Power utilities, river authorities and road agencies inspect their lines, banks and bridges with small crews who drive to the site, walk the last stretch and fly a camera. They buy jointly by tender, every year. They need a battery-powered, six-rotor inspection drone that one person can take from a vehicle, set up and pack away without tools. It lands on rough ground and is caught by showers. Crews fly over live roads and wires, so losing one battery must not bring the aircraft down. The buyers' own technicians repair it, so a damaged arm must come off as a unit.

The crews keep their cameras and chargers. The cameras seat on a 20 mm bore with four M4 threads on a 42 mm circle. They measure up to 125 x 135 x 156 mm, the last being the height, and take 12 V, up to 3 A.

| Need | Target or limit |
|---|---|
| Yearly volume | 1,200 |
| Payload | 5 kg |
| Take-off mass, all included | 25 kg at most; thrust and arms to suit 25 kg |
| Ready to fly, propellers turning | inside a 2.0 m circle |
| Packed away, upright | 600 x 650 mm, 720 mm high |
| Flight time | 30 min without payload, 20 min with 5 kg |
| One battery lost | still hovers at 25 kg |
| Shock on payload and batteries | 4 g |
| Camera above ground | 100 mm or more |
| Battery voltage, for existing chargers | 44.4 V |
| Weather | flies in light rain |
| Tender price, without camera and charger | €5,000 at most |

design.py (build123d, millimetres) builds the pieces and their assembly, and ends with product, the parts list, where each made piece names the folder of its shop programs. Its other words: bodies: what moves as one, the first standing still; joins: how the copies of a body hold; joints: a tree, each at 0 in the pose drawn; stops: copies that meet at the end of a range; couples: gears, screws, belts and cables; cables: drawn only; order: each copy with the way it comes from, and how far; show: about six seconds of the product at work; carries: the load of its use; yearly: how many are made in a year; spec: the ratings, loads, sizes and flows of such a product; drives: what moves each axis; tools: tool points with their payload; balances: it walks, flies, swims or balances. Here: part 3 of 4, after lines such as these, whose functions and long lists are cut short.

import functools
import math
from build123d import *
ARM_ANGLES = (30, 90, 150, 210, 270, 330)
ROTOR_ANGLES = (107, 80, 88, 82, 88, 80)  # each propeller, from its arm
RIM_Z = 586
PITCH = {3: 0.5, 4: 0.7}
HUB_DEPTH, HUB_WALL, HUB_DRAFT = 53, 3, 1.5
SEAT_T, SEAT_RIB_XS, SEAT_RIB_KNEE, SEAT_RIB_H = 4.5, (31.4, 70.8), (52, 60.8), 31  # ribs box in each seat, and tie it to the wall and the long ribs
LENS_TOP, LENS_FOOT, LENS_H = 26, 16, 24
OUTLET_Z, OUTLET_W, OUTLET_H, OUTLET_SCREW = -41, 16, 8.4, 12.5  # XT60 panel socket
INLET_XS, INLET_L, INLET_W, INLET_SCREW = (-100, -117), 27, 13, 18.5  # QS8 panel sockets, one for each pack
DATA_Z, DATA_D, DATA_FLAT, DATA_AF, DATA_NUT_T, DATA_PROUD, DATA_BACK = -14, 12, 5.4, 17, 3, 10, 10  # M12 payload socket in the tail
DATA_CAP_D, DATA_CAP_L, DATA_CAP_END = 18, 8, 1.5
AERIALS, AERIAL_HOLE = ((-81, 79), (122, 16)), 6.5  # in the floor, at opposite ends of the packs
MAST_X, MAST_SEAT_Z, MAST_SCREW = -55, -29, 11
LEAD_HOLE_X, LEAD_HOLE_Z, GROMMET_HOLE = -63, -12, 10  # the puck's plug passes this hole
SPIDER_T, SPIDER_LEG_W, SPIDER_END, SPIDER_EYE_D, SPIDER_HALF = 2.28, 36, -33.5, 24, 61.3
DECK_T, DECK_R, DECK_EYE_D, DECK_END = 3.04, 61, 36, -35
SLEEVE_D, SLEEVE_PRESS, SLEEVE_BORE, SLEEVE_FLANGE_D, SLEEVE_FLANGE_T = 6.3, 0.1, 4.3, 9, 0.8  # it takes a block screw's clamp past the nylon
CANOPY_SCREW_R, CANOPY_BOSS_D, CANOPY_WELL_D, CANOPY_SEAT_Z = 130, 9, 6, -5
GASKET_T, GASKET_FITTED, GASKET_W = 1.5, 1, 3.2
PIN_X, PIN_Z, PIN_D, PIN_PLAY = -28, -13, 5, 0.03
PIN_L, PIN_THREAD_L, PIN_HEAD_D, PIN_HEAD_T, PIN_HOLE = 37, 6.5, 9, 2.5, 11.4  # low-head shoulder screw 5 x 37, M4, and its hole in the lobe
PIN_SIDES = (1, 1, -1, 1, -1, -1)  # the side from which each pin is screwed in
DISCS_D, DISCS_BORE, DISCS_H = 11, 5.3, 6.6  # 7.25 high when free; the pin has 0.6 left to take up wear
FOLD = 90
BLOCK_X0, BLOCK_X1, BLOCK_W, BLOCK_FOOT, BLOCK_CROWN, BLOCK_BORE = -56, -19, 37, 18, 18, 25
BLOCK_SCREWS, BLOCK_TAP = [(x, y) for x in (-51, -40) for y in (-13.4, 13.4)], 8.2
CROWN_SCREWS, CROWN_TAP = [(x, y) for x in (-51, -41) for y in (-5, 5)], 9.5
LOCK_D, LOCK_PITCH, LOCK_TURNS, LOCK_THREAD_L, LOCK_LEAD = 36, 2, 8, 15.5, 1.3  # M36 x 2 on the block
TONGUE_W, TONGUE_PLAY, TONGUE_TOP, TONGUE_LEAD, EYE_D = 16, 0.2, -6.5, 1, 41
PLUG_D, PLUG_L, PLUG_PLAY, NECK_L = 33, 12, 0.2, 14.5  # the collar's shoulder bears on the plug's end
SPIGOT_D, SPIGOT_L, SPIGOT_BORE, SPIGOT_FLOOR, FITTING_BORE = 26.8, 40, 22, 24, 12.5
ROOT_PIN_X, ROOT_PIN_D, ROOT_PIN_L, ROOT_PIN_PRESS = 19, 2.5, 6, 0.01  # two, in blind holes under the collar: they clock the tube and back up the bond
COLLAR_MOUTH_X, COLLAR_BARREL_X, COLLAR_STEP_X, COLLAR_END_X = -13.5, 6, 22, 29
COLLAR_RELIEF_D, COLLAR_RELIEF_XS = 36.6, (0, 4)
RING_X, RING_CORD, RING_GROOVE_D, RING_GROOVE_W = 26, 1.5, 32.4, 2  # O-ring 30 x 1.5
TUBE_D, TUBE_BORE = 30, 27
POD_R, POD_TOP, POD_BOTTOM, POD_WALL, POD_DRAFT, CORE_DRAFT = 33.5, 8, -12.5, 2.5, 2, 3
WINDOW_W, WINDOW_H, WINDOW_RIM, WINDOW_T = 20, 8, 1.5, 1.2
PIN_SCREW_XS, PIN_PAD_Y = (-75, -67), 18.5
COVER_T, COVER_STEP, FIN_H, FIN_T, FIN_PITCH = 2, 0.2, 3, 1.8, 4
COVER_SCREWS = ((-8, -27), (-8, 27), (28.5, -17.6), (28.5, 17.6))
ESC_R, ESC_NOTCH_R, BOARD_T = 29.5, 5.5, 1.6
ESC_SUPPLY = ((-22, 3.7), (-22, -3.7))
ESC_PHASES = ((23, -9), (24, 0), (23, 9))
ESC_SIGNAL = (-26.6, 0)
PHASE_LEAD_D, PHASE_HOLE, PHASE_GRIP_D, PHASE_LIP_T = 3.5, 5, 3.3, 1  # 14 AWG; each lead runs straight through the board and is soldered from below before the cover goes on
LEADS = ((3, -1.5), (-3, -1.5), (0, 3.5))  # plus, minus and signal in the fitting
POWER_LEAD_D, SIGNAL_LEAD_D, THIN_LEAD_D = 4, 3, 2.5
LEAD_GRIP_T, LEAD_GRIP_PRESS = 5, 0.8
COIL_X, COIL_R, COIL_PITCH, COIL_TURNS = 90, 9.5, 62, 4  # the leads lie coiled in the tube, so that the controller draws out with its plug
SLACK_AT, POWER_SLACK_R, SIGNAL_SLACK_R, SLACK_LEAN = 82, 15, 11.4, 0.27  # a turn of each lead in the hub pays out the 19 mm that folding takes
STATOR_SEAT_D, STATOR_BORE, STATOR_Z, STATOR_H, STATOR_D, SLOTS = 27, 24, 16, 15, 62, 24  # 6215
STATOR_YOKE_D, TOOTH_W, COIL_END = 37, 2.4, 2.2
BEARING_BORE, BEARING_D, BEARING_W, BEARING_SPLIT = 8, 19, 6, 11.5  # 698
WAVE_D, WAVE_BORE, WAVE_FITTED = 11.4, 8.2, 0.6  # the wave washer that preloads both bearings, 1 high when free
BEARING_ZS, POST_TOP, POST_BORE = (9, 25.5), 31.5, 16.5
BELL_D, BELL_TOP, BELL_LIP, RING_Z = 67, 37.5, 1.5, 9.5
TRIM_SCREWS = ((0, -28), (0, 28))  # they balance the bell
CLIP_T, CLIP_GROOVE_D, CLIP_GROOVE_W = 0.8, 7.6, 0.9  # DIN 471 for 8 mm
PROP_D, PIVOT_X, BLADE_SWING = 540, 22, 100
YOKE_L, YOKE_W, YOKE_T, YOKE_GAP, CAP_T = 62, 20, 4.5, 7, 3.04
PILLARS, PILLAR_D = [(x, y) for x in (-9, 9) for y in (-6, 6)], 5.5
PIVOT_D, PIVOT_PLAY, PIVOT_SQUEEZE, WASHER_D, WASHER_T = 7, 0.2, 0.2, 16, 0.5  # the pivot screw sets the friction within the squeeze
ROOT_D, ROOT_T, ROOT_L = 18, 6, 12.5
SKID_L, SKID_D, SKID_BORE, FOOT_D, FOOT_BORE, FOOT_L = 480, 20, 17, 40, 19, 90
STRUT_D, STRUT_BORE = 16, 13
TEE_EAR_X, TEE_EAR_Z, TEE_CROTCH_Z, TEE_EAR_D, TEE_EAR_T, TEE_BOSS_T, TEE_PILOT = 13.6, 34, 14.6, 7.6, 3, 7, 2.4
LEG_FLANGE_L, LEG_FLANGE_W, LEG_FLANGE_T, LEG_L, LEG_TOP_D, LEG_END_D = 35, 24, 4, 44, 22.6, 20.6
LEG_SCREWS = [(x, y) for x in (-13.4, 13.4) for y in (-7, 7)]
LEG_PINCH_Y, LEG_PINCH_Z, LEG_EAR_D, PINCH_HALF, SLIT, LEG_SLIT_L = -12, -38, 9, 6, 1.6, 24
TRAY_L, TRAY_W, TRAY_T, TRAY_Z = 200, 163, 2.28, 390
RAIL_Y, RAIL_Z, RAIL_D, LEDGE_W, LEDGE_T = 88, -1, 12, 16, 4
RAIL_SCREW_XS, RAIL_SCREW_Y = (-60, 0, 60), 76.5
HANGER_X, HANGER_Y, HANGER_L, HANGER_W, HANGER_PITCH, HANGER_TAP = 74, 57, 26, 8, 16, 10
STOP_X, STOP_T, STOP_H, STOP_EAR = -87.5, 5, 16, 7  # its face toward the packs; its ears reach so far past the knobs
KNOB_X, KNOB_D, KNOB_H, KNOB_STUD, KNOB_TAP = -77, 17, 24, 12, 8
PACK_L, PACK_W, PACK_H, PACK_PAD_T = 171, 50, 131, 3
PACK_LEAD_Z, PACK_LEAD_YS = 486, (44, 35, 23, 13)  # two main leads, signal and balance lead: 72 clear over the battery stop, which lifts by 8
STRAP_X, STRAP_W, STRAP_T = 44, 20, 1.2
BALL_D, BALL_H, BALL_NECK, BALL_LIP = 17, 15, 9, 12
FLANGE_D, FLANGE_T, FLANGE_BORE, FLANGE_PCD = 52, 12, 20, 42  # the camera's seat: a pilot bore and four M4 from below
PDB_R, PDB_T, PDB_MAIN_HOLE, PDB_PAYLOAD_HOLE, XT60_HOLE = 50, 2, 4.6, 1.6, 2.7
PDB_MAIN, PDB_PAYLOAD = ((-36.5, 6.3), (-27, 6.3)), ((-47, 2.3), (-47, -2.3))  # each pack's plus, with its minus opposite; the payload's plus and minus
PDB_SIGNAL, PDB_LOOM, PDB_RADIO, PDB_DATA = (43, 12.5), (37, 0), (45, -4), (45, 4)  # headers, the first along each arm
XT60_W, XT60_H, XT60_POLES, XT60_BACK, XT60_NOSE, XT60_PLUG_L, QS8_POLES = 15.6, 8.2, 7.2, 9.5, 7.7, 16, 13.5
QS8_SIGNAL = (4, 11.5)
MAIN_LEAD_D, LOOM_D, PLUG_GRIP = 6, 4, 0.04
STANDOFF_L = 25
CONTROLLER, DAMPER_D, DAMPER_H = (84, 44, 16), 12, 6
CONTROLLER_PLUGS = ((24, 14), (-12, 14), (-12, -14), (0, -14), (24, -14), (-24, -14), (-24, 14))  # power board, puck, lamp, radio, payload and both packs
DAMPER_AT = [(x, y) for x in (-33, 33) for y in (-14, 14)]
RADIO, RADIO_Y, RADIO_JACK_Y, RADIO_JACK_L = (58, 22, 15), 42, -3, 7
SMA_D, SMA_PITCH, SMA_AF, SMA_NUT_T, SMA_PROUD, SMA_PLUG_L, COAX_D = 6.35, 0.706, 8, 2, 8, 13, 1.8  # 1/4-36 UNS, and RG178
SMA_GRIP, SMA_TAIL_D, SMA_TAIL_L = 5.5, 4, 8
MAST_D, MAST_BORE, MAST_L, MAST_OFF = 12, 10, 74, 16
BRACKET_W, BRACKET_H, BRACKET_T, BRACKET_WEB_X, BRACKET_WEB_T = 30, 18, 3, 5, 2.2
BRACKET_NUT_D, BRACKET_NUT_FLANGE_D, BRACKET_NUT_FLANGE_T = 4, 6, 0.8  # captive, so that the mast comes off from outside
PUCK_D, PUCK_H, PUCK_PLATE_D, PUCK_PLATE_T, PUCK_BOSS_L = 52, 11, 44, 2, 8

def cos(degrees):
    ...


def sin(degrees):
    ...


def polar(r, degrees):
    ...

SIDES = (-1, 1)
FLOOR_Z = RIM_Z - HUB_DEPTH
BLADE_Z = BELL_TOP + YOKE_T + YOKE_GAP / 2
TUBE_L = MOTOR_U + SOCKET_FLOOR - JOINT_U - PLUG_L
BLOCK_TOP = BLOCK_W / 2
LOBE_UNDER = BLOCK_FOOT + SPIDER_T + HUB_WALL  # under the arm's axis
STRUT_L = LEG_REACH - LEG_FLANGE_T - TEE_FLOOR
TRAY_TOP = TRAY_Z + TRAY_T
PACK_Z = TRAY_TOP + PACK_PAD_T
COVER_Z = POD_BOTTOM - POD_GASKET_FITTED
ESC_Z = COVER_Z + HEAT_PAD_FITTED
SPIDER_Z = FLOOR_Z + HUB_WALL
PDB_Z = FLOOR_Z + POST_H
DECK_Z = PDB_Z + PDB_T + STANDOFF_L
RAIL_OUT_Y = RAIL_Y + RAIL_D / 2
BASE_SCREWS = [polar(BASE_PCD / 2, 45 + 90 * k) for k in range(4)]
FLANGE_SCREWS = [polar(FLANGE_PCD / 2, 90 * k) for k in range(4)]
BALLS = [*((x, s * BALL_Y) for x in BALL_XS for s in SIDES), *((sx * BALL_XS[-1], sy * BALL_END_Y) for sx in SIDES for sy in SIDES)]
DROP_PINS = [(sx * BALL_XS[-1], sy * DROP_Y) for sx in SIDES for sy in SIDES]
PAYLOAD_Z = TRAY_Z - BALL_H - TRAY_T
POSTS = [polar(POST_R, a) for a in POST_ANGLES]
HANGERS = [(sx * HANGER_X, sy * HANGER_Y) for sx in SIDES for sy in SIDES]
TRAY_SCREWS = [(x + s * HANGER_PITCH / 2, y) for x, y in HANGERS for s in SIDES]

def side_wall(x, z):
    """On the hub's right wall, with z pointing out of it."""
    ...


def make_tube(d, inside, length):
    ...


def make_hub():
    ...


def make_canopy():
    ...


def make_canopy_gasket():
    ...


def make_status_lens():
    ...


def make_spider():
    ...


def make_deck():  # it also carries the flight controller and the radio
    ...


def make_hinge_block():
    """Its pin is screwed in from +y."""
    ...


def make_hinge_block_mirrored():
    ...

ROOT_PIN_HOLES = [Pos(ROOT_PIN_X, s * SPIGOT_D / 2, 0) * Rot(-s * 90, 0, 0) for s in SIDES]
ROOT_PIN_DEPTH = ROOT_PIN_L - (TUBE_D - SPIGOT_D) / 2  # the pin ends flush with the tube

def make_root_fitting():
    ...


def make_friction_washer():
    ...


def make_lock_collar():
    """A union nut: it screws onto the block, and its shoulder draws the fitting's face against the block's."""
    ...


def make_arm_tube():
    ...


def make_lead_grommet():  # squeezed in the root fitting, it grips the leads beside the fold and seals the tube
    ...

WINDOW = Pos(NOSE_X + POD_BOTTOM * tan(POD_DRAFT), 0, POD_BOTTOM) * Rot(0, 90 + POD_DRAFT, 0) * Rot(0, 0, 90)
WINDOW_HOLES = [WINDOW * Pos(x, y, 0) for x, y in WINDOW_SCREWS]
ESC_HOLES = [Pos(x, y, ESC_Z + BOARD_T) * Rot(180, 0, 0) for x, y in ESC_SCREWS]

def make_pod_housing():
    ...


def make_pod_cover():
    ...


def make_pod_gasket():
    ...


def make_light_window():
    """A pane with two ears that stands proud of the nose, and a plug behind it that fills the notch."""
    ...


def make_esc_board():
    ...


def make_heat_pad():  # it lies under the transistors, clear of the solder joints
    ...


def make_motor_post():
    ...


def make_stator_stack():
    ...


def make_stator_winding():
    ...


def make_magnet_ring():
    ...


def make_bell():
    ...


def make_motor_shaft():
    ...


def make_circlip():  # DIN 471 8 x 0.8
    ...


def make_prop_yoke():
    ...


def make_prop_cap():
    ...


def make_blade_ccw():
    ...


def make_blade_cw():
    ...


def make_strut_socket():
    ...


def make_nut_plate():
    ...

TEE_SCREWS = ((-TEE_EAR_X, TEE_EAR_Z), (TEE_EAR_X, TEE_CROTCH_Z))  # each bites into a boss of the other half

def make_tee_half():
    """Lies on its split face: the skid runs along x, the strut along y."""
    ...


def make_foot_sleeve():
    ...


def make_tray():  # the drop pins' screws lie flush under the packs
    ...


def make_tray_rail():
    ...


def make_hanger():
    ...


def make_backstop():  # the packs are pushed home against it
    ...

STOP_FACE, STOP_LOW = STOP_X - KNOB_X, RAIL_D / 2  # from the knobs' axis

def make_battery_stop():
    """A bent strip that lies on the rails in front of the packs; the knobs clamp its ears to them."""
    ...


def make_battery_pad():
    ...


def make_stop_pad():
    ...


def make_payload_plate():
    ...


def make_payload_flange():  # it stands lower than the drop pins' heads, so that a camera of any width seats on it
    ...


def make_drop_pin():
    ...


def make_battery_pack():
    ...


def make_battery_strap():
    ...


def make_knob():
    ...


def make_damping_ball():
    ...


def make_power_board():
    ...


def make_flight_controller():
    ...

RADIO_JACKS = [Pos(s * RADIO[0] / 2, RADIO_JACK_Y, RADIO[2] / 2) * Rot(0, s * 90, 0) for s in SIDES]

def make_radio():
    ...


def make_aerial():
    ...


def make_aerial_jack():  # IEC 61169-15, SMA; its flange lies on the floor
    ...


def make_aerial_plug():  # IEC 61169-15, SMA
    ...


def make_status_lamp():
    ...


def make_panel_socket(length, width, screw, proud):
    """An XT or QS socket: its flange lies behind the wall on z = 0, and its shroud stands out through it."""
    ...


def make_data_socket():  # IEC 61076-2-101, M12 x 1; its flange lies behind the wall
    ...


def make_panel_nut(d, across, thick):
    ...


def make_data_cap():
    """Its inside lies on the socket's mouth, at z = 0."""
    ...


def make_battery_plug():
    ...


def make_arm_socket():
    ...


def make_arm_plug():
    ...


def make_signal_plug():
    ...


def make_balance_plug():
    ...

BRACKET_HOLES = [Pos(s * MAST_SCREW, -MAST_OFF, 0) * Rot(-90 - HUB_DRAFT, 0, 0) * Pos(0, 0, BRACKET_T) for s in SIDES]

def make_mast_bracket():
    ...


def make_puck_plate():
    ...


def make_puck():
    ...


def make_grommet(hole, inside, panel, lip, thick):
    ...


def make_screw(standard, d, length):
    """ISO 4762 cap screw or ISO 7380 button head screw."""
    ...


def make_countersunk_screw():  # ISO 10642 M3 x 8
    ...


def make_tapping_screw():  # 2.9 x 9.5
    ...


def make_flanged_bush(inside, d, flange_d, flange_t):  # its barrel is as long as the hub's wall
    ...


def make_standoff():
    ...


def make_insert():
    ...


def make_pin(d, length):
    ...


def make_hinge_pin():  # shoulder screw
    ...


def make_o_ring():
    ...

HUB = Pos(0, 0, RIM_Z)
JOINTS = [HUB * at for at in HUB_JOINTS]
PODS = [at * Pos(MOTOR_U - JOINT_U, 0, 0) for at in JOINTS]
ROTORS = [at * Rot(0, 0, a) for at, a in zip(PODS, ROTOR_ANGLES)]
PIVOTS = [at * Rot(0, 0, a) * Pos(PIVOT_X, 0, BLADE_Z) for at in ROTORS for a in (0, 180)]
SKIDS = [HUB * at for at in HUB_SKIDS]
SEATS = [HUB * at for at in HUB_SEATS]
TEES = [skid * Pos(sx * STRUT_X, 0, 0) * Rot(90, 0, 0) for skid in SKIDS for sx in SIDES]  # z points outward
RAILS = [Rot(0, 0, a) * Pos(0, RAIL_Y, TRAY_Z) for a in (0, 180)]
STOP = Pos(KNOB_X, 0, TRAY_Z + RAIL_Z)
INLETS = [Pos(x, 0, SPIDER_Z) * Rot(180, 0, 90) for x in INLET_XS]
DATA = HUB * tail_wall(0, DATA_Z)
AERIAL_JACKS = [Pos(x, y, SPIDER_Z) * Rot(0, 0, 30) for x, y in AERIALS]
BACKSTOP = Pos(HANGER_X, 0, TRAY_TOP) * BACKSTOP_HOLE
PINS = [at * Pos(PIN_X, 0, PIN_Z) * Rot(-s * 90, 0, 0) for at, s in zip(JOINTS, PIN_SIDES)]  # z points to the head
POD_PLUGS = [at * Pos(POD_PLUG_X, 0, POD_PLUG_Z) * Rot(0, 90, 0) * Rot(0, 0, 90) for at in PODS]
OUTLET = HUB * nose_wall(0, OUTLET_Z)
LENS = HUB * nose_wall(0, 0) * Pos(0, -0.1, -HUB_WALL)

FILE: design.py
GROMMET = HUB * side_wall(LEAD_HOLE_X, LEAD_HOLE_Z)
BRACKET = Pos((HUB * side_wall(MAST_X, MAST_SEAT_Z)).position) * Pos(0, MAST_OFF, 0)
MAST_TOP = BRACKET * Pos(0, 0, 2.5 - BRACKET_H / 2 + MAST_L)
ARM_PLUGS = [Rot(0, 0, a) * Pos(PDB_R, 0, PDB_Z + PDB_T + XT60_H / 2) * Rot(0, 90, 0) * Rot(0, 0, 90) for a in ARM_ANGLES]
DECK_TOP = DECK_Z + DECK_T
CONTROLLER_TOP = DECK_TOP + DAMPER_H + CONTROLLER[2]
AERIAL_PLUGS = [Pos(0, -RADIO_Y, DECK_TOP) * at * Pos(0, 0, RADIO_JACK_L - SMA_GRIP) for at in RADIO_JACKS]
BALANCE_PLUGS = [Pos(-128, y, 452) * Rot(0, 35, 0) for y in (-13, 13)]
FLIP = Rot(180, 0, 0)
ALONG = Rot(0, 90, 0)  # turns a piece's z onto x

if __name__ == "__main__":
    hub, canopy, gasket, lens = make_hub(), make_canopy(), make_canopy_gasket(), make_status_lens()
    block, block_mirrored, fitting, collar, arm_tube = make_hinge_block(), make_hinge_block_mirrored(), make_root_fitting(), make_lock_collar(), make_arm_tube()
    friction_washer, discs, root_pin = make_friction_washer(), make_tube(DISCS_D, DISCS_BORE, DISCS_H), make_pin(ROOT_PIN_D, ROOT_PIN_L)
    sleeve, nut = make_flanged_bush(SLEEVE_BORE, SLEEVE_D + SLEEVE_PRESS, SLEEVE_FLANGE_D, SLEEVE_FLANGE_T), make_flanged_bush(3, BRACKET_NUT_D, BRACKET_NUT_FLANGE_D, BRACKET_NUT_FLANGE_T)
    pod_gasket, wave_washer = make_pod_gasket(), make_tube(WAVE_D, WAVE_BORE, WAVE_FITTED)
    housing, cover, window, esc, heat_pad, lead_grommet = make_pod_housing(), make_pod_cover(), make_light_window(), make_esc_board(), make_heat_pad(), make_lead_grommet()

    post, stack, winding, magnets, bell, shaft = make_motor_post(), make_stator_stack(), make_stator_winding(), make_magnet_ring(), make_bell(), make_motor_shaft()
    inner_ring, outer_ring = make_tube(BEARING_SPLIT, BEARING_BORE, BEARING_W), make_tube(BEARING_D, BEARING_SPLIT + 0.1, BEARING_W)
    yoke, cap, blade_cw, blade_ccw = make_prop_yoke(), make_prop_cap(), make_blade_cw(), make_blade_ccw()
    socket, nut_plate, tee, foot = make_strut_socket(), make_nut_plate(), make_tee_half(), make_foot_sleeve()
    strut, skid, mast = make_tube(STRUT_D, STRUT_BORE, STRUT_L), make_tube(SKID_D, SKID_BORE, SKID_L), make_tube(MAST_D, MAST_BORE, MAST_L)
    rail, hanger, pack, strap, knob = make_tray_rail(), make_hanger(), make_battery_pack(), make_battery_strap(), make_knob()
    ball, drop_pin, damper, tapping_screw, sunk_screw = make_damping_ball(), make_drop_pin(), make_pin(DAMPER_D, DAMPER_H), make_tapping_screw(), make_countersunk_screw()
    inlet, outlet = make_panel_socket(INLET_L, INLET_W, INLET_SCREW, HUB_WALL + 1), make_panel_socket(OUTLET_W, OUTLET_H, OUTLET_SCREW, HUB_WALL + 2)
    battery_plug, arm_socket, arm_plug, signal_plug, balance_plug = make_battery_plug(), make_arm_socket(), make_arm_plug(), make_signal_plug(), make_balance_plug()
    pin, o_ring, circlip, washer = make_hinge_pin(), make_o_ring(), make_circlip(), make_tube(WASHER_D, PIVOT_D + 0.1, WASHER_T)
    standoff, insert, aerial, phase_grommet = make_standoff(), make_insert(), make_aerial(), make_grommet(PHASE_HOLE, PHASE_GRIP_D, POD_WALL, 1.2, PHASE_LIP_T)
    aerial_jack, aerial_nut, aerial_plug = make_aerial_jack(), make_panel_nut(SMA_D, SMA_AF, SMA_NUT_T), make_aerial_plug()
    cap_screw, button = functools.partial(make_screw, "ISO4762"), functools.partial(make_screw, "ISO7380")
    cap_top = BELL_TOP + YOKE_T + YOKE_GAP + CAP_T
    assembly = Compound(children=[
        HUB * hub,  # Hub-1
        HUB * Pos(0, 0, GASKET_FITTED) * canopy,  # Canopy-1
        HUB * gasket,  # Canopy gasket-1
        *[HUB * Pos(*polar(CANOPY_SCREW_R, a), GASKET_FITTED + CANOPY_SEAT_Z) * button(3, 8) for a in ARM_ANGLES],  # Canopy screw
        LENS * lens,  # Status lens-1
        LENS * Pos(0, -LENS_H / 2, 0) * FLIP * make_status_lamp(),  # Status lamp-1
        OUTLET * Pos(0, 0, -HUB_WALL) * outlet,  # Payload socket-1
        *[OUTLET * Pos(s * OUTLET_SCREW, 0, 0) * button(3, 8) for s in SIDES],  # Payload socket screw
        *[at * inlet for at in INLETS],  # Battery socket
        *[at * Pos(s * INLET_SCREW, 0, HUB_WALL) * button(3, 8) for at in INLETS for s in SIDES],  # Battery socket screw
        *[at * Pos(0, 0, HUB_WALL + 1) * battery_plug for at in INLETS],  # Battery plug
        DATA * Pos(0, 0, -HUB_WALL) * FLIP * make_data_socket(),  # Data socket-1
        DATA * make_panel_nut(DATA_D, DATA_AF, DATA_NUT_T),  # Data socket nut-1
        DATA * Pos(0, 0, DATA_PROUD) * make_data_cap(),  # Data socket cap-1
        Pos(0, 0, SPIDER_Z) * make_spider(),  # Spider-1
        *[at * block for at, s in zip(JOINTS, PIN_SIDES) if s > 0],  # Hinge block
        *[at * block_mirrored for at, s in zip(JOINTS, PIN_SIDES) if s < 0],  # Hinge block mirrored
        *[at * Pos(x, y, -LOBE_UNDER) * FLIP * sleeve for at in JOINTS for x, y in BLOCK_SCREWS],  # Block sleeve
        *[at * Pos(x, y, -LOBE_UNDER - SLEEVE_FLANGE_T) * FLIP * button(4, 12) for at in JOINTS for x, y in BLOCK_SCREWS],  # Block screw
        *[at * Pos(x, y, BLOCK_TOP + DECK_T) * button(4, 10) for at in JOINTS for x, y in CROWN_SCREWS],  # Spoke screw
        *[at * Pos(0, 0, BLOCK_W / 2 + DISCS_H) * pin for at in PINS],  # Hinge pin
        *[at * Pos(0, 0, BLOCK_W / 2) * discs for at in PINS],  # Hinge spring
        *[at * Rot(a, 0, 0) * Pos(0, 0, TONGUE_W / 2) * friction_washer for at in PINS for a in (0, 180)],  # Friction washer
        *[at * fitting for at in JOINTS],  # Root fitting
        *[at * Pos(SPIGOT_FLOOR, 0, 0) * ALONG * Rot(0, 0, 90) * lead_grommet for at in JOINTS],  # Lead grommet
        *[at * collar for at in JOINTS],  # Lock collar
        *[at * Pos(RING_X, 0, 0) * ALONG * o_ring for at in JOINTS],  # Collar O-ring
        *[at * Pos(PLUG_L, 0, 0) * ALONG * arm_tube for at in JOINTS],  # Arm tube
        *[at * mouth * Pos(0, 0, -ROOT_PIN_DEPTH) * root_pin for at in JOINTS for mouth in ROOT_PIN_HOLES],  # Root pin
        *[at * arm_socket for at in POD_PLUGS],  # Pod socket
        *[at * arm_plug for at in POD_PLUGS],  # Pod plug
        *[at * housing for at in PODS],  # Pod housing
        *[at * Pos(x, y, POD_TOP) * phase_grommet for at in PODS for x, y in ESC_PHASES],  # Phase grommet
        *[at * Pos(x, s * PIN_PAD_Y, 0) * Rot(-s * 90, 0, 0) * button(3, 5) for at in PODS for s in SIDES for x in PIN_SCREW_XS],  # Pod pin screw
        *[at * Pos(0, 0, COVER_Z) * cover for at in PODS],  # Pod cover
        *[at * Pos(0, 0, COVER_Z) * pod_gasket for at in PODS],  # Pod gasket
        *[at * Pos(x, y, COVER_Z - COVER_T) * FLIP * button(3, 8) for at in PODS for x, y in COVER_SCREWS],  # Cover screw
        *[at * WINDOW * window for at in PODS],  # Light window
        *[at * mouth * Pos(0, 0, WINDOW_T) * cap_screw(3, 5) for at in PODS for mouth in WINDOW_HOLES],  # Window screw
        *[at * Pos(0, 0, ESC_Z) * esc for at in PODS],  # Speed controller board
        *[at * Pos(0, 0, COVER_Z) * heat_pad for at in PODS],  # Heat pad
        *[at * mouth * Pos(0, 0, BOARD_T) * button(3, 6) for at in PODS for mouth in ESC_HOLES],  # Board screw
        *[at * post for at in PODS],  # Motor post
        *[at * Pos(x, y, POD_TOP - POD_WALL) * FLIP * button(4, 8) for at in PODS for x, y in BASE_SCREWS],  # Motor screw
        *[at * stack for at in PODS],  # Motor stator
        *[at * winding for at in PODS],  # Motor winding
        *[at * Pos(0, 0, z) * outer_ring for at in PODS for z in BEARING_ZS],  # Bearing outer ring
        *[at * Pos(0, 0, z) * inner_ring for at in ROTORS for z in BEARING_ZS],  # Bearing inner ring
        *[at * magnets for at in ROTORS],  # Motor rotor
        *[at * bell for at in ROTORS],  # Bell
        *[at * Pos(x, y, BELL_TOP) * button(3, 3) for at in ROTORS for x, y in TRIM_SCREWS],  # Trim screw
        *[at * shaft for at in ROTORS],  # Motor shaft
        *[at * Pos(0, 0, BEARING_ZS[0] - CLIP_T) * circlip for at in ROTORS],  # Shaft circlip
        *[at * Pos(0, 0, POST_TOP) * wave_washer for at in ROTORS],  # Wave washer
        *[at * Pos(0, 0, BELL_TOP) * yoke for at in ROTORS],  # Propeller yoke
        *[at * Pos(0, 0, cap_top - CAP_T) * cap for at in ROTORS],  # Propeller cap
        *[at * Pos(x, y, cap_top) * button(3, 20) for at in ROTORS for x, y in PILLARS],  # Yoke screw
        *[at * Pos(0, 0, cap_top - BLADE_Z) * button(4, 12) for at in PIVOTS],  # Pivot screw
        *[at * Pos(0, 0, z) * washer for at in PIVOTS for z in (-YOKE_GAP / 2, ROOT_T / 2)],  # Blade washer
        *[at * blade_cw for k, at in enumerate(PIVOTS) if k // 2 % 2 == 0],  # Blade CW
        *[at * blade_ccw for k, at in enumerate(PIVOTS) if k // 2 % 2 == 1],  # Blade CCW
        *[at * socket for at in SEATS],  # Strut socket
        *[at * Pos(0, 0, SEAT_T) * nut_plate for at in SEATS],  # Nut plate
        *[at * Pos(x, y, -LEG_FLANGE_T) * FLIP * cap_screw(4, 14) for at in SEATS for x, y in LEG_SCREWS],  # Strut socket screw
        *[at * Pos(PINCH_HALF, LEG_PINCH_Y, LEG_PINCH_Z) * ALONG * cap_screw(3, 12) for at in SEATS],  # Strut pinch screw
        *[at * Pos(0, 0, -LEG_FLANGE_T - STRUT_L) * strut for at in SEATS],  # Strut
        *[at * Pos(-SKID_L / 2, 0, 0) * ALONG * skid for at in SKIDS],  # Skid
        *[at * Rot(0, a, 0) * tee for at in TEES for a in (0, 180)],  # Tee half
        *[at * Rot(0, a, 0) * Pos(x, y, TEE_EAR_T) * tapping_screw for at in TEES for a in (0, 180) for x, y in TEE_SCREWS],  # Tee screw
        *[at * Pos(s * SKID_L / 2, 0, 0) * Rot(0, -s * 90, 0) * foot for at in SKIDS for s in SIDES],  # Foot sleeve
        *[Pos(x, y, TRAY_TOP) * hanger for x, y in HANGERS],  # Hanger
        *[Pos(x, y, SPIDER_Z + SPIDER_T) * cap_screw(4, 12) for x, y in HANGERS],  # Hanger screw
        Pos(0, 0, TRAY_Z) * make_tray(),  # Tray-1
        *[Pos(x, y, TRAY_Z) * FLIP * button(4, 10) for x, y in TRAY_SCREWS],  # Tray screw
        *[at * rail for at in RAILS],  # Tray rail
        *[at * Pos(x, RAIL_SCREW_Y - RAIL_Y, TRAY_T) * button(3, 6) for at in RAILS for x in RAIL_SCREW_XS],  # Rail screw
        STOP * make_battery_stop(),  # Battery stop-1
        *[STOP * Pos(0, s * (RAIL_OUT_Y + STOP_T), 0) * Rot(-s * 90, 0, 0) * knob for s in SIDES],  # Stop knob
        BACKSTOP * make_backstop(),  # Backstop-1
        *[BACKSTOP * Pos(0, s * HANGER_Y, STOP_T) * button(3, 10) for s in SIDES],  # Backstop screw
        *[at * make_stop_pad() for at in (BACKSTOP * FLIP, STOP * Pos(STOP_FACE, 0, STOP_LOW + STOP_H / 2) * ALONG)],  # Stop pad
        Pos(0, 0, TRAY_TOP) * make_battery_pad(),  # Battery pad-1
        *[Pos(0, s * PACK_W / 2, PACK_Z) * pack for s in SIDES],  # Battery pack
        *[Pos(s * STRAP_X, 0, TRAY_Z) * strap for s in SIDES],  # Battery strap
        *[at * balance_plug for at in BALANCE_PLUGS],  # Balance plug
        *[Pos(x, y, TRAY_Z - BALL_H / 2) * ball for x, y in BALLS],  # Damping ball
        Pos(0, 0, PAYLOAD_Z) * make_payload_plate(),  # Payload plate-1
        Pos(0, 0, PAYLOAD_Z - FLANGE_T) * make_payload_flange(),  # Payload flange-1
        *[Pos(x, y, PAYLOAD_Z + TRAY_T) * button(4, 10) for x, y in FLANGE_SCREWS],  # Flange screw
        *[Pos(x, y, TRAY_Z) * drop_pin for x, y in DROP_PINS],  # Drop pin
        *[Pos(x, y, TRAY_TOP) * sunk_screw for x, y in DROP_PINS],  # Drop pin screw
        *[Pos(x, y, PDB_Z) * insert for x, y in POSTS],  # Insert
        Pos(0, 0, PDB_Z) * make_power_board(),  # Power board-1
        *[at * arm_socket for at in ARM_PLUGS],  # Arm socket
        *[at * arm_plug for at in ARM_PLUGS],  # Arm plug
        *[Pos(x, y, PDB_Z + PDB_T) * standoff for x, y in POSTS],  # Standoff
        Pos(0, 0, DECK_Z) * make_deck(),  # Deck-1
        *[Pos(x, y, DECK_TOP) * sunk_screw for x, y in POSTS],  # Deck screw
        *[Pos(x, y, DECK_TOP) * damper for x, y in DAMPER_AT],  # Gel damper
        Pos(0, 0, DECK_TOP + DAMPER_H) * make_flight_controller(),  # Flight controller-1
        *[Pos(x, y, CONTROLLER_TOP) * signal_plug for x, y in CONTROLLER_PLUGS],  # Signal plug
        Pos(0, -RADIO_Y, DECK_TOP) * make_radio(),  # Radio-1
        *[at * aerial_plug for at in AERIAL_PLUGS],  # Aerial plug
        *[at * aerial_jack for at in AERIAL_JACKS],  # Aerial jack
        *[at * Pos(0, 0, -HUB_WALL) * FLIP * aerial_nut for at in AERIAL_JACKS],  # Aerial jack nut
        *[at * Pos(0, 0, SMA_GRIP - HUB_WALL - SMA_PROUD) * FLIP * aerial for at in AERIAL_JACKS],  # Aerial
        BRACKET * make_mast_bracket(),  # Mast bracket-1
        *[BRACKET * at * button(3, 8) for at in BRACKET_HOLES],  # Bracket screw
        *[BRACKET * at * Pos(0, 0, -BRACKET_T - HUB_WALL) * FLIP * nut for at in BRACKET_HOLES],  # Bracket nut
        MAST_TOP * Pos(0, 0, -MAST_L) * mast,  # Mast-1
        MAST_TOP * make_puck_plate(),  # Puck plate-1
        MAST_TOP * Pos(0, 0, 2 * PUCK_PLATE_T) * make_puck(),  # Satellite puck-1
        GROMMET * make_grommet(GROMMET_HOLE, SIGNAL_LEAD_D, HUB_WALL, 1, 1.5),  # Grommet-1
    ])

# ---- The product


def spot(at, x=0.0, y=0.0, z=0.0):
    return [round(v, 3) for v in (at * Pos(x, y, z)).position]


def way(at, x=0.0, y=0.0, z=0.0):
    return [round(v, 5) for v in ((at * Pos(x, y, z)).position - at.position).normalized()]


def some(name, k, each):
    """The copies of a piece that belong to unit k, counted from 1."""
    return [f"{name}-{each * (k - 1) + i + 1}" for i in range(each)]


def every(name, count):
    return some(name, 1, count)


def blades(k):
    return some("Blade CW" if k % 2 else "Blade CCW", (k + 1) // 2, 2)


def hinge_block(k):
    side = PIN_SIDES[k - 1]
    return f"Hinge block{'' if side > 0 else ' mirrored'}-{PIN_SIDES[:k].count(side)}"


def put(copies, direction, travel, **more):
    return {"put": copies if isinstance(copies, list) else [copies], "from": direction, "travel": travel, **more}


def made(folder, material, finish, **more):
    return {"folder": folder, "material": material, "finish": finish, **more}


def bought(name, material, finish, grams, **more):
    return {"bought": name, "material": material, "finish": finish, "grams": grams, **more}


def fastener(name, finish="blackened steel"):
    return {"bought": name, "finish": finish}


def locked(name, finish="blackened steel"):
    return fastener(f"{name} with a locking patch", finish)


def thread(male, d, a, b, pitch=None):
    return {"male": male, "d": d, "pitch": pitch or PITCH[d], "from": list(a), "to": list(b)}


def carbon_tube(d, inside, length, more=""):
    return bought(f"roll-wrapped carbon fibre tube {d} x {inside}, cut to {length:.0f}{more}", "carbon fibre", "#26272a plastic", round(math.pi / 4 * (d * d - inside * inside) * length * 1.55e-3))


def lead(d, colour, *points):
    """Each point: body, frame, place in it, direction in it."""
    return {"d": d, "finish": f"{colour} rubber", "through": [[body, spot(at, *p), way(at, *v)] for body, at, p, v in points]}


def slack(lobe, radius, y0, y1, z):
    """The points of one turn that starts and ends at its lowest point, has its centre POWER_SLACK_R above height z, and leans away from the deck's spoke."""
    lean, low = math.copysign(SLACK_LEAN, y1), z + POWER_SLACK_R
    return [("frame", lobe, (SLACK_AT + radius * sin(a), y0 + (y1 - y0) * a / 360 + lean * (POWER_SLACK_R - radius * cos(a)), low - radius * cos(a)), (cos(a), lean * sin(a), sin(a))) for a in range(0, 361, 90)]


def coil(arm, joint, start):
    """The points of one lead's coil in the tube, from its angle round the axis."""
    rise = COIL_PITCH / (2 * math.pi)
    return [(arm, joint, (COIL_X + COIL_PITCH * a / 360, *polar(COIL_R, start + a)), (rise, *polar(COIL_R, start + a + 90))) for a in range(0, 360 * COIL_TURNS + 1, 90)]


def fixed_lead(d, colour, *points):
    return lead(d, colour, *(("frame", WORLD, p, v) for p, v in points))


ARMS, LEGS = range(1, 7), range(1, 5)
WORLD, UP, DOWN, OUT, BACK = Pos(0, 0, 0), [0, 0, 1], [0, 0, -1], [1, 0, 0], [-1, 0, 0]
BLACK, NYLON, CAST, BRIGHT = "black anodised", "#1d1e20 plastic", "#232426 paint", "stainless steel"
MOTOR = "frameless brushless outrunner motor 6215, 180 KV, 48 V, 1.2 N m"
PACK = "lithium polymer battery pack 12S 44.4 V 12 Ah, 20 C, 40 C in bursts, with 150 A fuse, protection board with current sensor and CAN, thermistor and leads"
UNLOCKED = 360 * LOCK_TURNS
FULL_THRUST = 118  # newtons for which each arm is rated; this propeller gives about 100 at 6300 rpm

pieces = {
    "Hub": made("hub", "PA6-GF30", NYLON),
    "Canopy": made("canopy", "ASA", "white plastic"),
    "Canopy gasket": made("canopy_gasket", "foam", "black foam"),
    "Status lens": made("status_lens", "acrylic", "#9a9a96 plastic"),
    "Spider": made("spider", "aluminium 5052-H32", BLACK),
    **{name: made(name.lower().replace(" ", "_"), "aluminium 6061-T6", BLACK, threads=[thread(True, LOCK_D, (0, 0, 0), (-LOCK_THREAD_L, 0, 0), LOCK_PITCH)]) for name in ("Hinge block", "Hinge block mirrored")},
    "Root fitting": made("root_fitting", "aluminium 6061-T6", BLACK),
    "Friction washer": made("friction_washer", "phenolic laminate", "#5a4632 plastic"),
    "Lock collar": made("lock_collar", "aluminium 6061-T6", BLACK, threads=[thread(False, LOCK_D, (COLLAR_MOUTH_X, 0, 0), (COLLAR_RELIEF_XS[0], 0, 0), LOCK_PITCH)]),
    "Lead grommet": made("lead_grommet", "rubber EPDM", "black rubber"),
    "Pod gasket": made("pod_gasket", "rubber EPDM", "black rubber"),
    "Pod housing": made("pod_housing", "aluminium A380", CAST),
    "Pod cover": made("pod_cover", "aluminium A380", CAST),
    "Light window": made("light_window", "PC", "#e8e4d8 plastic"),
    "Speed controller board": made("speed_controller_board", "FR4", "green"),
    "Heat pad": made("heat_pad", "silicone", "grey rubber"),  # a soft, ceramic-filled gap pad
    "Motor post": made("motor_post", "aluminium 6061-T6", BLACK),
    "Bell": made("bell", "aluminium 6061-T6", BLACK),
    "Motor shaft": made("motor_shaft", "stainless steel 303", BRIGHT),
    "Propeller yoke": made("propeller_yoke", "aluminium 7075-T6", BLACK),
    "Propeller cap": made("propeller_cap", "aluminium 6061-T6", BLACK),
    "Blade CW": made("blade_cw", "PA6-GF30", "#3c3e42 plastic"),
    "Blade CCW": made("blade_ccw", "PA6-GF30", "#3c3e42 plastic"),
    "Strut socket": made("strut_socket", "aluminium A380", CAST),
    "Nut plate": made("nut_plate", "stainless steel 304", BRIGHT),
    "Tee half": made("tee_half", "PA6-GF30", NYLON),
    "Foot sleeve": made("foot_sleeve", "foam", "#202123 foam"),
    "Hanger": made("hanger", "aluminium 6063-T6", BLACK),
    "Tray": made("tray", "aluminium 5052-H32", BLACK),
    "Tray rail": made("tray_rail", "aluminium 6063-T6", BLACK),
    "Battery stop": made("battery_stop", "aluminium 5052-H32", BLACK),
    "Battery pad": made("battery_pad", "foam", "black foam"),
    "Stop pad": made("stop_pad", "foam", "black foam"),
    "Backstop": made("backstop", "aluminium 5052-H32", BLACK),
    "Payload plate": made("payload_plate", "aluminium 5052-H32", BLACK),
    "Payload flange": made("payload_flange", "aluminium 6061-T6", BLACK),
    "Drop pin": made("drop_pin", "aluminium 6061-T6", BLACK),
    "Power board": made("power_board", "FR4", "green"),
    "Deck": made("deck", "aluminium 5052-H32", BLACK),
    "Mast bracket": made("mast_bracket", "PA6-GF30", NYLON),
    "Puck plate": made("puck_plate", "aluminium 6061-T6", BLACK),
    "Arm tube": carbon_tube(TUBE_D, TUBE_BORE, TUBE_L, " and cross-drilled in one plane at both ends"),
    "Strut": carbon_tube(STRUT_D, STRUT_BORE, STRUT_L),
    "Skid": carbon_tube(SKID_D, SKID_BORE, SKID_L),
    "Mast": carbon_tube(MAST_D, MAST_BORE, MAST_L),
    "Motor stator": bought(MOTOR, "laminated silicon steel", "#6b7a3a paint", 150),
    "Motor winding": bought(MOTOR, "copper", "copper", 75),
    "Motor rotor": bought(MOTOR, "steel ring with neodymium magnets", CAST, 64),
    "Bearing outer ring": {"bought": "BEARING 698"},
    "Bearing inner ring": {"bought": "BEARING 698"},
    "Shaft circlip": bought("shaft circlip DIN 471 8 x 0.8, groove 7.6 x 0.9", "spring steel", "blackened spring steel", 0.235, flexible=True),
    "Blade washer": bought("ptfe washer 7.1 x 16 x 0.5", "PTFE", "white plastic", 0.2),
    "Hinge pin": bought(f"low-head shoulder screw {PIN_D} x {PIN_L}, M4, hardened stainless, with a locking patch", "stainless steel 420", BRIGHT, 7.3, threads=[thread(True, 4, (0, 0, -PIN_L), (0, 0, -PIN_L - PIN_THREAD_L))]),
    "Hinge spring": bought("stack of five stainless disc springs DIN 6796 5.3 x 11 x 1.2 in series, 2500 N", "stainless spring steel 301", BRIGHT, 3.4),  # drawn as fitted
    "Root pin": fastener(f"ISO2338 {ROOT_PIN_D}x{ROOT_PIN_L}", BRIGHT),
    "Block sleeve": bought("flanged knurled compression limiter for M4, 6.4 x 3, for a 6.3 hole", "stainless steel 303", BRIGHT, 0.7),
    "Wave washer": bought("wave spring washer 8.2 x 11.4, 30 N at 0.6", "spring steel", "blackened spring steel", 0.06),  # drawn as fitted
    "Collar O-ring": {"bought": "ORING 30x1.5", "material": "rubber NBR"},
    "Battery pack": bought(PACK, "lithium pouch cells in a sleeve", "#55524e plastic", 2570),
    "Balance plug": bought("13-pin balance plug in a grip cap", "PA6", "white plastic", 1),
    "Battery plug": bought("QS8-S anti-spark plug with signal pins, 110 A, 180 A peak", "PA6", NYLON, 16),
    "Battery socket": bought("QS8 panel socket with signal pins, 110 A, 180 A peak", "PA6", NYLON, 19, threads=[thread(False, 3, (s * INLET_SCREW, 0, 0), (s * INLET_SCREW, 0, -4)) for s in SIDES]),
    "Payload socket": bought("XT60E panel socket, 30 A", "PA6", "#f0a020 plastic", 6, threads=[thread(False, 3, (s * OUTLET_SCREW, 0, 0), (s * OUTLET_SCREW, 0, -4)) for s in SIDES]),
    "Arm socket": bought("XT60PW board socket, 60 A peak", "PA6", "#f0c020 plastic", 4),
    "Signal plug": bought("JST-GH keyed plug", "PA6", "white plastic", 0.3),
    "Arm plug": bought("XT60 plug, 60 A peak", "PA6", "#f0c020 plastic", 4),
    "Pod socket": bought("XT60 lead socket with signal pins, 60 A peak", "PA6", "#f0c020 plastic", 4),
    "Pod plug": bought("XT60 plug with signal pins, 60 A peak", "PA6", "#f0c020 plastic", 4),
    "Data socket": bought("sealed M12 panel socket, 12 pins, rear mount, 30 V, 1.5 A a pin", "brass", "nickel", 14, threads=[thread(True, DATA_D, (0, 0, -HUB_WALL), (0, 0, -HUB_WALL - DATA_PROUD), 1)]),
    "Data socket nut": bought("panel nut M12 x 1, 17 across flats", "brass", "blackened brass", 3.5, threads=[thread(False, DATA_D, (0, 0, 0), (0, 0, DATA_NUT_T), 1)]),
    "Data socket cap": bought("screw-on dust cap M12 x 1", "PA6", NYLON, 1.5, threads=[thread(False, DATA_D, (0, 0, DATA_CAP_END - DATA_CAP_L), (0, 0, 0), 1)]),
    "Battery strap": bought("hook-and-loop battery strap 20 x 560", "fabric", "black fabric", 10, flexible=True),
    "Stop knob": bought("ball knob 17 mm with M4 x 12 stud", "PA6", NYLON, 5, threads=[thread(True, 4, (0, 0, 0), (0, 0, -KNOB_STUD))]),
    "Damping ball": bought("gimbal damping ball 17 x 15, for 9 mm holes, 6 kg", "silicone", "black rubber", 3, flexible=True),
    "Flight controller": bought("flight controller 5 V 2.5 W, with gyros, accelerometers and barometer", "PC-ABS", "dark grey plastic", 70),
    "Gel damper": bought("self-adhesive gel damper 12 x 6", "foam", "#3a7fc0 foam", 0.6),
    "Radio": bought("video and control radio air unit 2.4 GHz, 12 V 6 W, with its own fan", "aluminium", "dark grey paint", 60,
                    threads=[thread(True, SMA_D, spot(at), spot(at, z=RADIO_JACK_L), SMA_PITCH) for at in RADIO_JACKS]),
    "Aerial": bought("sleeve dipole aerial 2.4 GHz, SMA", "PC-ABS", "black plastic", 6, threads=[thread(False, SMA_D, (0, 0, 0), (0, 0, SMA_GRIP), SMA_PITCH)]),
    "Aerial plug": bought("SMA plug for RG178", "brass", "brass", 2.5, threads=[thread(False, SMA_D, (0, 0, 0), (0, 0, SMA_GRIP), SMA_PITCH)]),
    "Aerial jack": bought("sealed SMA bulkhead jack for RG178", "brass", "brass", 3.5, threads=[thread(True, SMA_D, (0, 0, 0), (0, 0, -HUB_WALL - SMA_PROUD), SMA_PITCH)]),
    "Aerial jack nut": bought("panel nut 1/4-36, 8 across flats", "brass", "brass", 0.4, threads=[thread(False, SMA_D, (0, 0, 0), (0, 0, SMA_NUT_T), SMA_PITCH)]),
    "Satellite puck": bought("satellite receiver with compass, 5 V 0.5 W", "PC-ABS", "#2a2f3a plastic", 33),

    "Status lamp": bought("status LED module 5 V 0.5 W", "PC", "white plastic", 3),
    "Grommet": bought("split rubber grommet for a 10 mm hole, 10 x 3, 3 mm panel", "rubber", "black rubber", 0.5, flexible=True),
    "Phase grommet": bought("rubber grommet for a 5 mm hole, 5 x 3.3, 2.5 mm panel", "silicone", "black rubber", 0.1, flexible=True),
    "Standoff": bought("male-female hexagon standoff M3 x 25 + 6, 5.5 across flats, brass", "brass", "brass", 5.57,
                       threads=[thread(True, 3, (0, 0, -0.75), (0, 0, -6)), thread(False, 3, (0, 0, STANDOFF_L), (0, 0, STANDOFF_L - 6))]),
    "Insert": {"bought": "INSERT M3x5"},
    "Canopy screw": locked("ISO7380 M3x8 self-sealing"),  # the O-ring under its head is not drawn
    **{name: locked("ISO7380 M3x8") for name in ("Cover screw", "Payload socket screw", "Battery socket screw", "Bracket screw")},
    "Backstop screw": locked("ISO7380 M3x10"),
    **{name: locked("ISO10642 M3x8") for name in ("Deck screw", "Drop pin screw")},
    **{name: locked("ISO7380 M3x6") for name in ("Board screw", "Rail screw")},
    "Strut socket screw": locked("ISO4762 M4x14"),
    "Hanger screw": locked("ISO4762 M4x12"),
    "Block screw": locked("ISO7380 M4x12"),
    **{name: locked("ISO7380 M4x10") for name in ("Tray screw", "Spoke screw", "Flange screw")},
    "Strut pinch screw": locked("ISO4762 M3x12", BRIGHT),
    "Window screw": locked("ISO4762 M3x5"),
    "Pod pin screw": locked("ISO7380 M3x5", BRIGHT),
    "Trim screw": locked("ISO7380 M3x3", BRIGHT),
    "Motor screw": locked("ISO7380 M4x8"),
    "Yoke screw": locked("ISO7380 M3x20", BRIGHT),
    "Pivot screw": locked("ISO7380 M4x12", BRIGHT),
    "Tee screw": fastener("TAPPING 2.9x9.5"),
    "Bracket nut": bought("flanged knurled press-in nut M3 for a 4 mm hole", "brass", "brass", 0.3, threads=[thread(False, 3, (0, 0, -HUB_WALL), (0, 0, BRACKET_NUT_FLANGE_T))]),
}

# Each collar turns and slides on its arm, and the thread on the hinge block couples the two; once it is off the thread, its O-ring holds it on the tube.
bodies, joins, joints, couples, stops, drives = {"frame": ["Hub-1"]}, [], [], [], [], []
for k, joint, pod in zip(ARMS, JOINTS, PODS):
    arm, lock, rotor = f"arm {k}", f"collar {k}", f"rotor {k}"
    singles = ("Root fitting", "Lead grommet", "Arm tube", "Pod socket", "Pod plug", "Pod housing", "Pod cover", "Pod gasket", "Light window", "Speed controller board", "Heat pad", "Motor post", "Motor stator", "Motor winding")
    bodies[arm] = [*(f"{n}-{k}" for n in singles), *some("Pod pin screw", k, 4), *some("Cover screw", k, 4), *some("Board screw", k, 2), *some("Motor screw", k, 4),
                   *some("Phase grommet", k, 3), *some("Window screw", k, 2), *some("Root pin", k, 2), *some("Friction washer", k, 2), *some("Bearing outer ring", k, 2)]
    bodies[lock] = [f"Lock collar-{k}", f"Collar O-ring-{k}"]
    bodies[rotor] = [*(f"{n}-{k}" for n in ("Motor rotor", "Bell", "Motor shaft", "Shaft circlip", "Wave washer", "Propeller yoke", "Propeller cap")),
                     *some("Bearing inner ring", k, 2), *some("Trim screw", k, 2), *some("Yoke screw", k, 4), *some("Pivot screw", k, 2), *some("Blade washer", k, 4)]
    joins += [[f"Arm tube-{k}", f"Root fitting-{k}", "glue"], [f"Pod housing-{k}", f"Arm tube-{k}", "glue"],
              [f"Lead grommet-{k}", f"Root fitting-{k}", "press"], [f"Pod plug-{k}", f"Pod socket-{k}", "press"], [f"Heat pad-{k}", f"Pod cover-{k}", "glue"],
              [f"Arm socket-{k}", "Power board-1", "solder"], [f"Arm plug-{k}", f"Arm socket-{k}", "press"],
              [f"Light window-{k}", f"Pod housing-{k}", "glue"], [f"Motor stator-{k}", f"Motor post-{k}", "glue"],
              [f"Motor rotor-{k}", f"Bell-{k}", "glue"], [f"Motor shaft-{k}", f"Bell-{k}", "press"], [f"Shaft circlip-{k}", f"Motor shaft-{k}", "snap"],
              *([one, f"Pod housing-{k}", "snap"] for one in some("Phase grommet", k, 3)),
              *([ring, f"Motor post-{k}", "press"] for ring in some("Bearing outer ring", k, 2)),
              *([one, f"Root fitting-{k}", "press"] for name in ("Root pin", "Friction washer") for one in some(name, k, 2)), *([one, "Hub-1", "press"] for one in some("Block sleeve", k, 4))]
    stowed = {f"lock {k}.turn": UNLOCKED, f"spin {k}": 90 - ROTOR_ANGLES[k - 1], f"pivot {k}a": 90, f"pivot {k}b": -90}
    joints += [{"name": f"fold {k}", "type": "hinge", "on": "frame", "moves": arm, "at": spot(joint, PIN_X, 0, PIN_Z), "axis": way(joint, y=1), "range": [0, FOLD],
                "after": stowed, "holds_by": [f"Lock collar-{k}", hinge_block(k)]},
               {"name": f"lock {k}", "type": "turn-slide", "on": arm, "moves": lock, "at": spot(joint), "axis": way(joint, x=1), "range": {"turn": [0, UNLOCKED], "slide": [0, LOCK_TURNS * LOCK_PITCH]}},
               {"name": f"spin {k}", "type": "hinge", "on": arm, "moves": rotor, "at": spot(pod, z=STATOR_Z), "axis": way(pod, z=1)}]
    couples += [{"follows": f"lock {k}.slide", "drive": f"lock {k}.turn", "ratio": LOCK_PITCH / 360, "between": [f"Lock collar-{k}", hinge_block(k)]}]
    stops += [*({"joint": f"fold {k}", "at": end, "between": [f"Root fitting-{k}", hinge_block(k)]} for end in (0, FOLD)),
              {"joint": f"lock {k}.slide", "at": 0, "between": [f"Lock collar-{k}", f"Root fitting-{k}"]}]
    drives += [{"joint": f"spin {k}", "by": [f"Motor stator-{k}", f"Motor rotor-{k}"], "rated": 1.2, "peak": 3.3, "speed": 6 * 6300}]
    for letter, blade, washer_on_top, pivot in zip("ab", blades(k), some("Blade washer", k, 4)[1::2], PIVOTS[2 * k - 2:]):
        bodies[f"blade {k}{letter}"] = [blade]
        joints += [{"name": f"pivot {k}{letter}", "type": "hinge", "on": rotor, "moves": f"blade {k}{letter}", "at": spot(pivot), "axis": way(pivot, z=1),
                    "range": [-BLADE_SWING, BLADE_SWING], "holds_by": [washer_on_top, blade]}]
for k in LEGS:
    skid_name = f"Skid-{(k + 1) // 2}"
    joins += [[f"Strut socket-{k}", f"Strut-{k}", "clamp"], [f"Foot sleeve-{k}", skid_name, "press"], [f"Insert-{k}", "Hub-1", "press"],
              [f"Gel damper-{k}", "Deck-1", "glue"], [f"Gel damper-{k}", "Flight controller-1", "glue"],
              *([half, tube, "clamp"] for half in some("Tee half", k, 2) for tube in (f"Strut-{k}", skid_name))]
joins += [["Status lens-1", "Hub-1", "glue"], ["Status lamp-1", "Status lens-1", "glue"], ["Canopy gasket-1", "Hub-1", "glue"], ["Battery pad-1", "Tray-1", "glue"],
          ["Stop pad-1", "Backstop-1", "glue"], ["Stop pad-2", "Battery stop-1", "glue"],
          ["Radio-1", "Deck-1", "glue"], ["Mast-1", "Mast bracket-1", "glue"], ["Puck plate-1", "Mast-1", "glue"], ["Satellite puck-1", "Puck plate-1", "glue"], ["Grommet-1", "Hub-1", "snap"],
          *([f"Battery plug-{k}", f"Battery socket-{k}", "press"] for k in (1, 2)), *([one, "Hub-1", "press"] for one in every("Bracket nut", 2)),
          *([one, "Flight controller-1", "press"] for one in every("Signal plug", len(CONTROLLER_PLUGS))),
          *([one, plate, "snap"] for one in every("Damping ball", len(BALLS)) for plate in ("Tray-1", "Payload plate-1")),
          *([f"Battery strap-{k}", other, "tie"] for k in (1, 2) for other in ("Tray-1", "Battery pack-1", "Battery pack-2"))]

# Main rail: two 12S packs in parallel, 44.4 V (50.4 V full), each by its own 150 A fuse, QS8 socket (110 A, 180 A peak) and 8 AWG leads to the power board. A pack's cells bear 240 A, and 480 A in bursts.
#   Each pack reports its current by CAN, through its plug's signal pins, and the flight controller holds the throttles to 110 A a pack, and 150 A for two seconds.
# 12 V, 1 A from a fused converter on the power board, held up for 11 ms while an arm's fuse opens: the radio alone. A coaxial lead runs to each of its two aerials under the hub.
# 12 V, 3 A from a second fused converter: the payload, by the XT60 in the nose or by four pins of the M12 socket in the tail.
#   The M12's other pins take the camera's video to the radio (Ethernet), and bring gimbal control and trigger from the flight controller.
# 5 V, 1 A from a third fused converter, held up for 14 ms, in one loom with the six throttle signals and the voltage reading: flight controller, which feeds the satellite puck and the status lamp.
# Stop: the radio's disarm switch, or a lost throttle signal, stops all motors; pulling both battery plugs cuts the main rail.
# Each arm's leads wear a glass-braid sleeve over the fold, which is not drawn
cables = []
for k, angle, side, joint, pod, plug in zip(ARMS, ARM_ANGLES, PIN_SIDES, JOINTS, PODS, POD_PLUGS):
    arm, lobe, top, pole = f"arm {k}", Rot(0, 0, angle) * Pos(0, 0, PDB_Z + PDB_T), ESC_Z + BOARD_T, XT60_POLES / 2
    for (y, z), s, pad, start, colour in zip(LEADS, (1, -1), ESC_SUPPLY, (-30, 210), ("red", "black")):
        cables += [lead(POWER_LEAD_D, colour, ("frame", lobe, (PDB_R + XT60_PLUG_L - 1, s * pole, XT60_H / 2), OUT), *slack(lobe, POWER_SLACK_R, s * 4.5, s * 9, XT60_H / 2),
                        ("frame", joint, (BLOCK_X0 + 6, s * 4, z), OUT), (arm, joint, (0, y, z), OUT), (arm, joint, (SPIGOT_FLOOR + LEAD_GRIP_T, y, z), OUT),
                        *coil(arm, joint, start), (arm, plug, (s * pole, 0, 1 - XT60_BACK), UP)),
                   lead(POWER_LEAD_D, colour, (arm, plug, (s * pole, 0, XT60_PLUG_L - 1), UP), (arm, pod, (pad[0] - 12, pad[1], top + 12), OUT), (arm, pod, (*pad, top), DOWN))]
    y, z = LEADS[2]
    cables += [lead(SIGNAL_LEAD_D, "white", ("frame", lobe, (PDB_SIGNAL[0], side * PDB_SIGNAL[1], 0), UP), ("frame", lobe, (PDB_R + 4, side * 8, 13), (3, -side, 0)), ("frame", lobe, (PDB_R + 20, side * 3.5, 9.5), (8, 0, -1)),
                    *slack(lobe, SIGNAL_SLACK_R, side * 4.5, side * 9, XT60_H / 2), ("frame", joint, (BLOCK_X0 + 6, side * 3, z), OUT), (arm, joint, (0, y, z), OUT), (arm, joint, (SPIGOT_FLOOR + LEAD_GRIP_T, y, z), OUT),
                    *coil(arm, joint, 90), (arm, plug, (0, 1.5, 1 - XT60_BACK), UP)),
               lead(SIGNAL_LEAD_D, "white", (arm, plug, (0, 1.5, XT60_PLUG_L - 1), UP), (arm, pod, (ESC_SIGNAL[0] - 9.5, 0, top + 9.5), OUT), (arm, pod, (*ESC_SIGNAL, top), DOWN))]
    cables += [lead(PHASE_LEAD_D, colour, (arm, pod, (*at, STATOR_Z - COIL_END), DOWN), (arm, pod, (*at, top), DOWN)) for at, colour in zip(ESC_PHASES, ("red", "black", "blue"))]
PDB_TOP, POLE_Z, PLUG_Z, PACK_END, PLUG_TOP = PDB_Z + PDB_T, SPIDER_Z + 8, FLOOR_Z - 13, -PACK_L / 2, CONTROLLER_TOP + 3
RADIO_X, RADIO_Z, ARCH_Z = RADIO[0] / 2, DECK_TOP + RADIO[2] / 2 + 2, PDB_TOP + 3 * MAIN_LEAD_D + 1
DATA_PINS = [spot(DATA, x, y, -HUB_WALL - DATA_BACK) for x, y in ((2.5, -2), (-2.5, -1), (1, 3))]
loom, puck, lamp, radio, payload, *gauges = [((x, y, PLUG_TOP), DOWN) for x, y in CONTROLLER_PLUGS]
PACK_LOOPS = ((((-109, -12, 494), (-1, -2, -1)), ((-106, -19, 496), (0, -4, -3))), (((-117, 12, 496), (0, 2, -1)), ((-110, 21, 495), (3, 4, -4))))  # from the far and the near pole
for s, x, (pad_x, pad_y), swing, plug, gauge, loops in zip(SIDES, INLET_XS, PDB_MAIN, (QS8_POLES / 2, 14), BALANCE_PLUGS, gauges, PACK_LOOPS):
    for pole, y, loop in zip((-s, s), PACK_LEAD_YS, loops):
        colour = "red" if pole > 0 else "black"
        cables += [fixed_lead(MAIN_LEAD_D, colour, ((x, pole * QS8_POLES / 2, PLUG_Z), DOWN), loop, ((PACK_END, s * y, PACK_LEAD_Z), OUT)),
                   fixed_lead(MAIN_LEAD_D, colour, ((x, pole * QS8_POLES / 2, POLE_Z), UP), ((x + 24, pole * swing, ARCH_Z), OUT), ((pad_x - 19, pole * swing, ARCH_Z), OUT), ((pad_x, pole * pad_y, PDB_TOP), DOWN))]
    pins = (x + QS8_SIGNAL[0], s * QS8_SIGNAL[1])
    cables += [fixed_lead(THIN_LEAD_D, "black", ((*pins, PLUG_Z), DOWN), ((PACK_END - 9, s * 16, PACK_LEAD_Z + 9), (1 + (s > 0), s, -2)), ((PACK_END, s * PACK_LEAD_YS[2], PACK_LEAD_Z), (2, s, -1))),
               fixed_lead(THIN_LEAD_D, "black", ((*pins, POLE_Z), UP), ((x + 10, s * 19, ARCH_Z), (1, 0, 2)), ((-72, s * 19, DECK_TOP + 16), (3, 0, 2)), ((-40, s * 17, PLUG_TOP + 11), OUT), gauge),
               fixed_lead(THIN_LEAD_D, "red", ((PACK_END, s * PACK_LEAD_YS[3], PACK_LEAD_Z), BACK), (spot(plug, z=18), way(plug, z=-1)), (spot(plug), way(plug, z=-1)))]
for plug, (x, y), bends in zip(AERIAL_PLUGS, AERIALS, ((((-60, -26, DECK_TOP + 9), (0, 1, 0)), ((-60, 25, DECK_TOP + 11), (0, 1, 0)), ((-76, 65, DECK_TOP + 11), (-1, 2, -1))), (((95, -20, DECK_TOP + 14), (1, 1, 0)),))):
    cables += [fixed_lead(COAX_D, "black", (spot(plug, z=SMA_PLUG_L), way(plug, z=1)), *bends, ((x, y, RIM_Z - 16), DOWN), ((x, y, SPIDER_Z + SMA_TAIL_L), DOWN))]
for outlet_pad, s, colour in zip(PDB_PAYLOAD, (1, -1), ("red", "black")):
    cables += [fixed_lead(THIN_LEAD_D, colour, (spot(OUTLET, -s * XT60_POLES / 2, 0, -HUB_WALL - 8), OUT), ((INLET_XS[1], outlet_pad[1], POLE_Z + 3), OUT),
                          ((outlet_pad[0] - 10, outlet_pad[1], PDB_TOP + 10), OUT), ((*outlet_pad, PDB_TOP), DOWN))]
cables += [fixed_lead(LOOM_D, "black", ((*PDB_LOOM, PDB_TOP), UP), ((PDB_LOOM[0] + 16, 0, PDB_TOP + 18), OUT), ((70, 6, DECK_TOP + 5), UP), ((63, 10, PLUG_TOP), (-1, 0, 2)), ((41, 14, PLUG_TOP + 16), BACK), loom),
           fixed_lead(THIN_LEAD_D, "red", ((*PDB_RADIO, PDB_TOP), UP), ((56, -7, PDB_TOP + 13), OUT), ((67, -12, DECK_TOP), UP), ((52, -27, RADIO_Z), (-1, -1, 0)), ((RADIO_X, 8 - RADIO_Y, RADIO_Z), BACK)),
           fixed_lead(THIN_LEAD_D, "white", ((-RADIO_X, 5 - RADIO_Y, RADIO_Z), BACK), ((-41, -36, DECK_TOP + 22), UP), ((-18, -28, PLUG_TOP + 13), (3, 2, 0)), radio),
           fixed_lead(THIN_LEAD_D, "red", ((*PDB_DATA, PDB_TOP), UP), ((58, 5, PDB_TOP + 11), OUT), (DATA_PINS[0], OUT)),
           fixed_lead(LOOM_D, "blue", ((RADIO_X, 4 - RADIO_Y, RADIO_Z - 4), OUT), ((64, -28, DECK_TOP + 13), (3, 2, 0)), ((96, -9, DECK_TOP + 1), (3, 1, -1)), (DATA_PINS[1], OUT)),
           fixed_lead(THIN_LEAD_D, "white", (DATA_PINS[2], BACK), ((90, -3, DECK_TOP + 12), (-3, 0, 2)), ((40, -14, PLUG_TOP + 13), BACK), payload),
           fixed_lead(THIN_LEAD_D, "black", (spot(LENS, 0, -LENS_H / 2, -6), OUT), ((-80, -4, DECK_TOP + 2), (2, 0, 1)), ((-38, -13, PLUG_TOP + 12), OUT), lamp),
           fixed_lead(SIGNAL_LEAD_D, "black", (spot(MAST_TOP, -PUCK_D / 2 + 2, 0, 2 * PUCK_PLATE_T + 2), (-1, 0, -3)), (spot(GROMMET, -12, -20, 20), (1, 0, -4)), (spot(GROMMET, z=3), way(GROMMET, z=-1)),
                      (spot(GROMMET, z=-6), way(GROMMET, z=-1)), ((-50, 52, PLUG_TOP - 2), (1, -2, 2)), ((-31, 24, PLUG_TOP + 12), (2, -3, 0)), puck)]
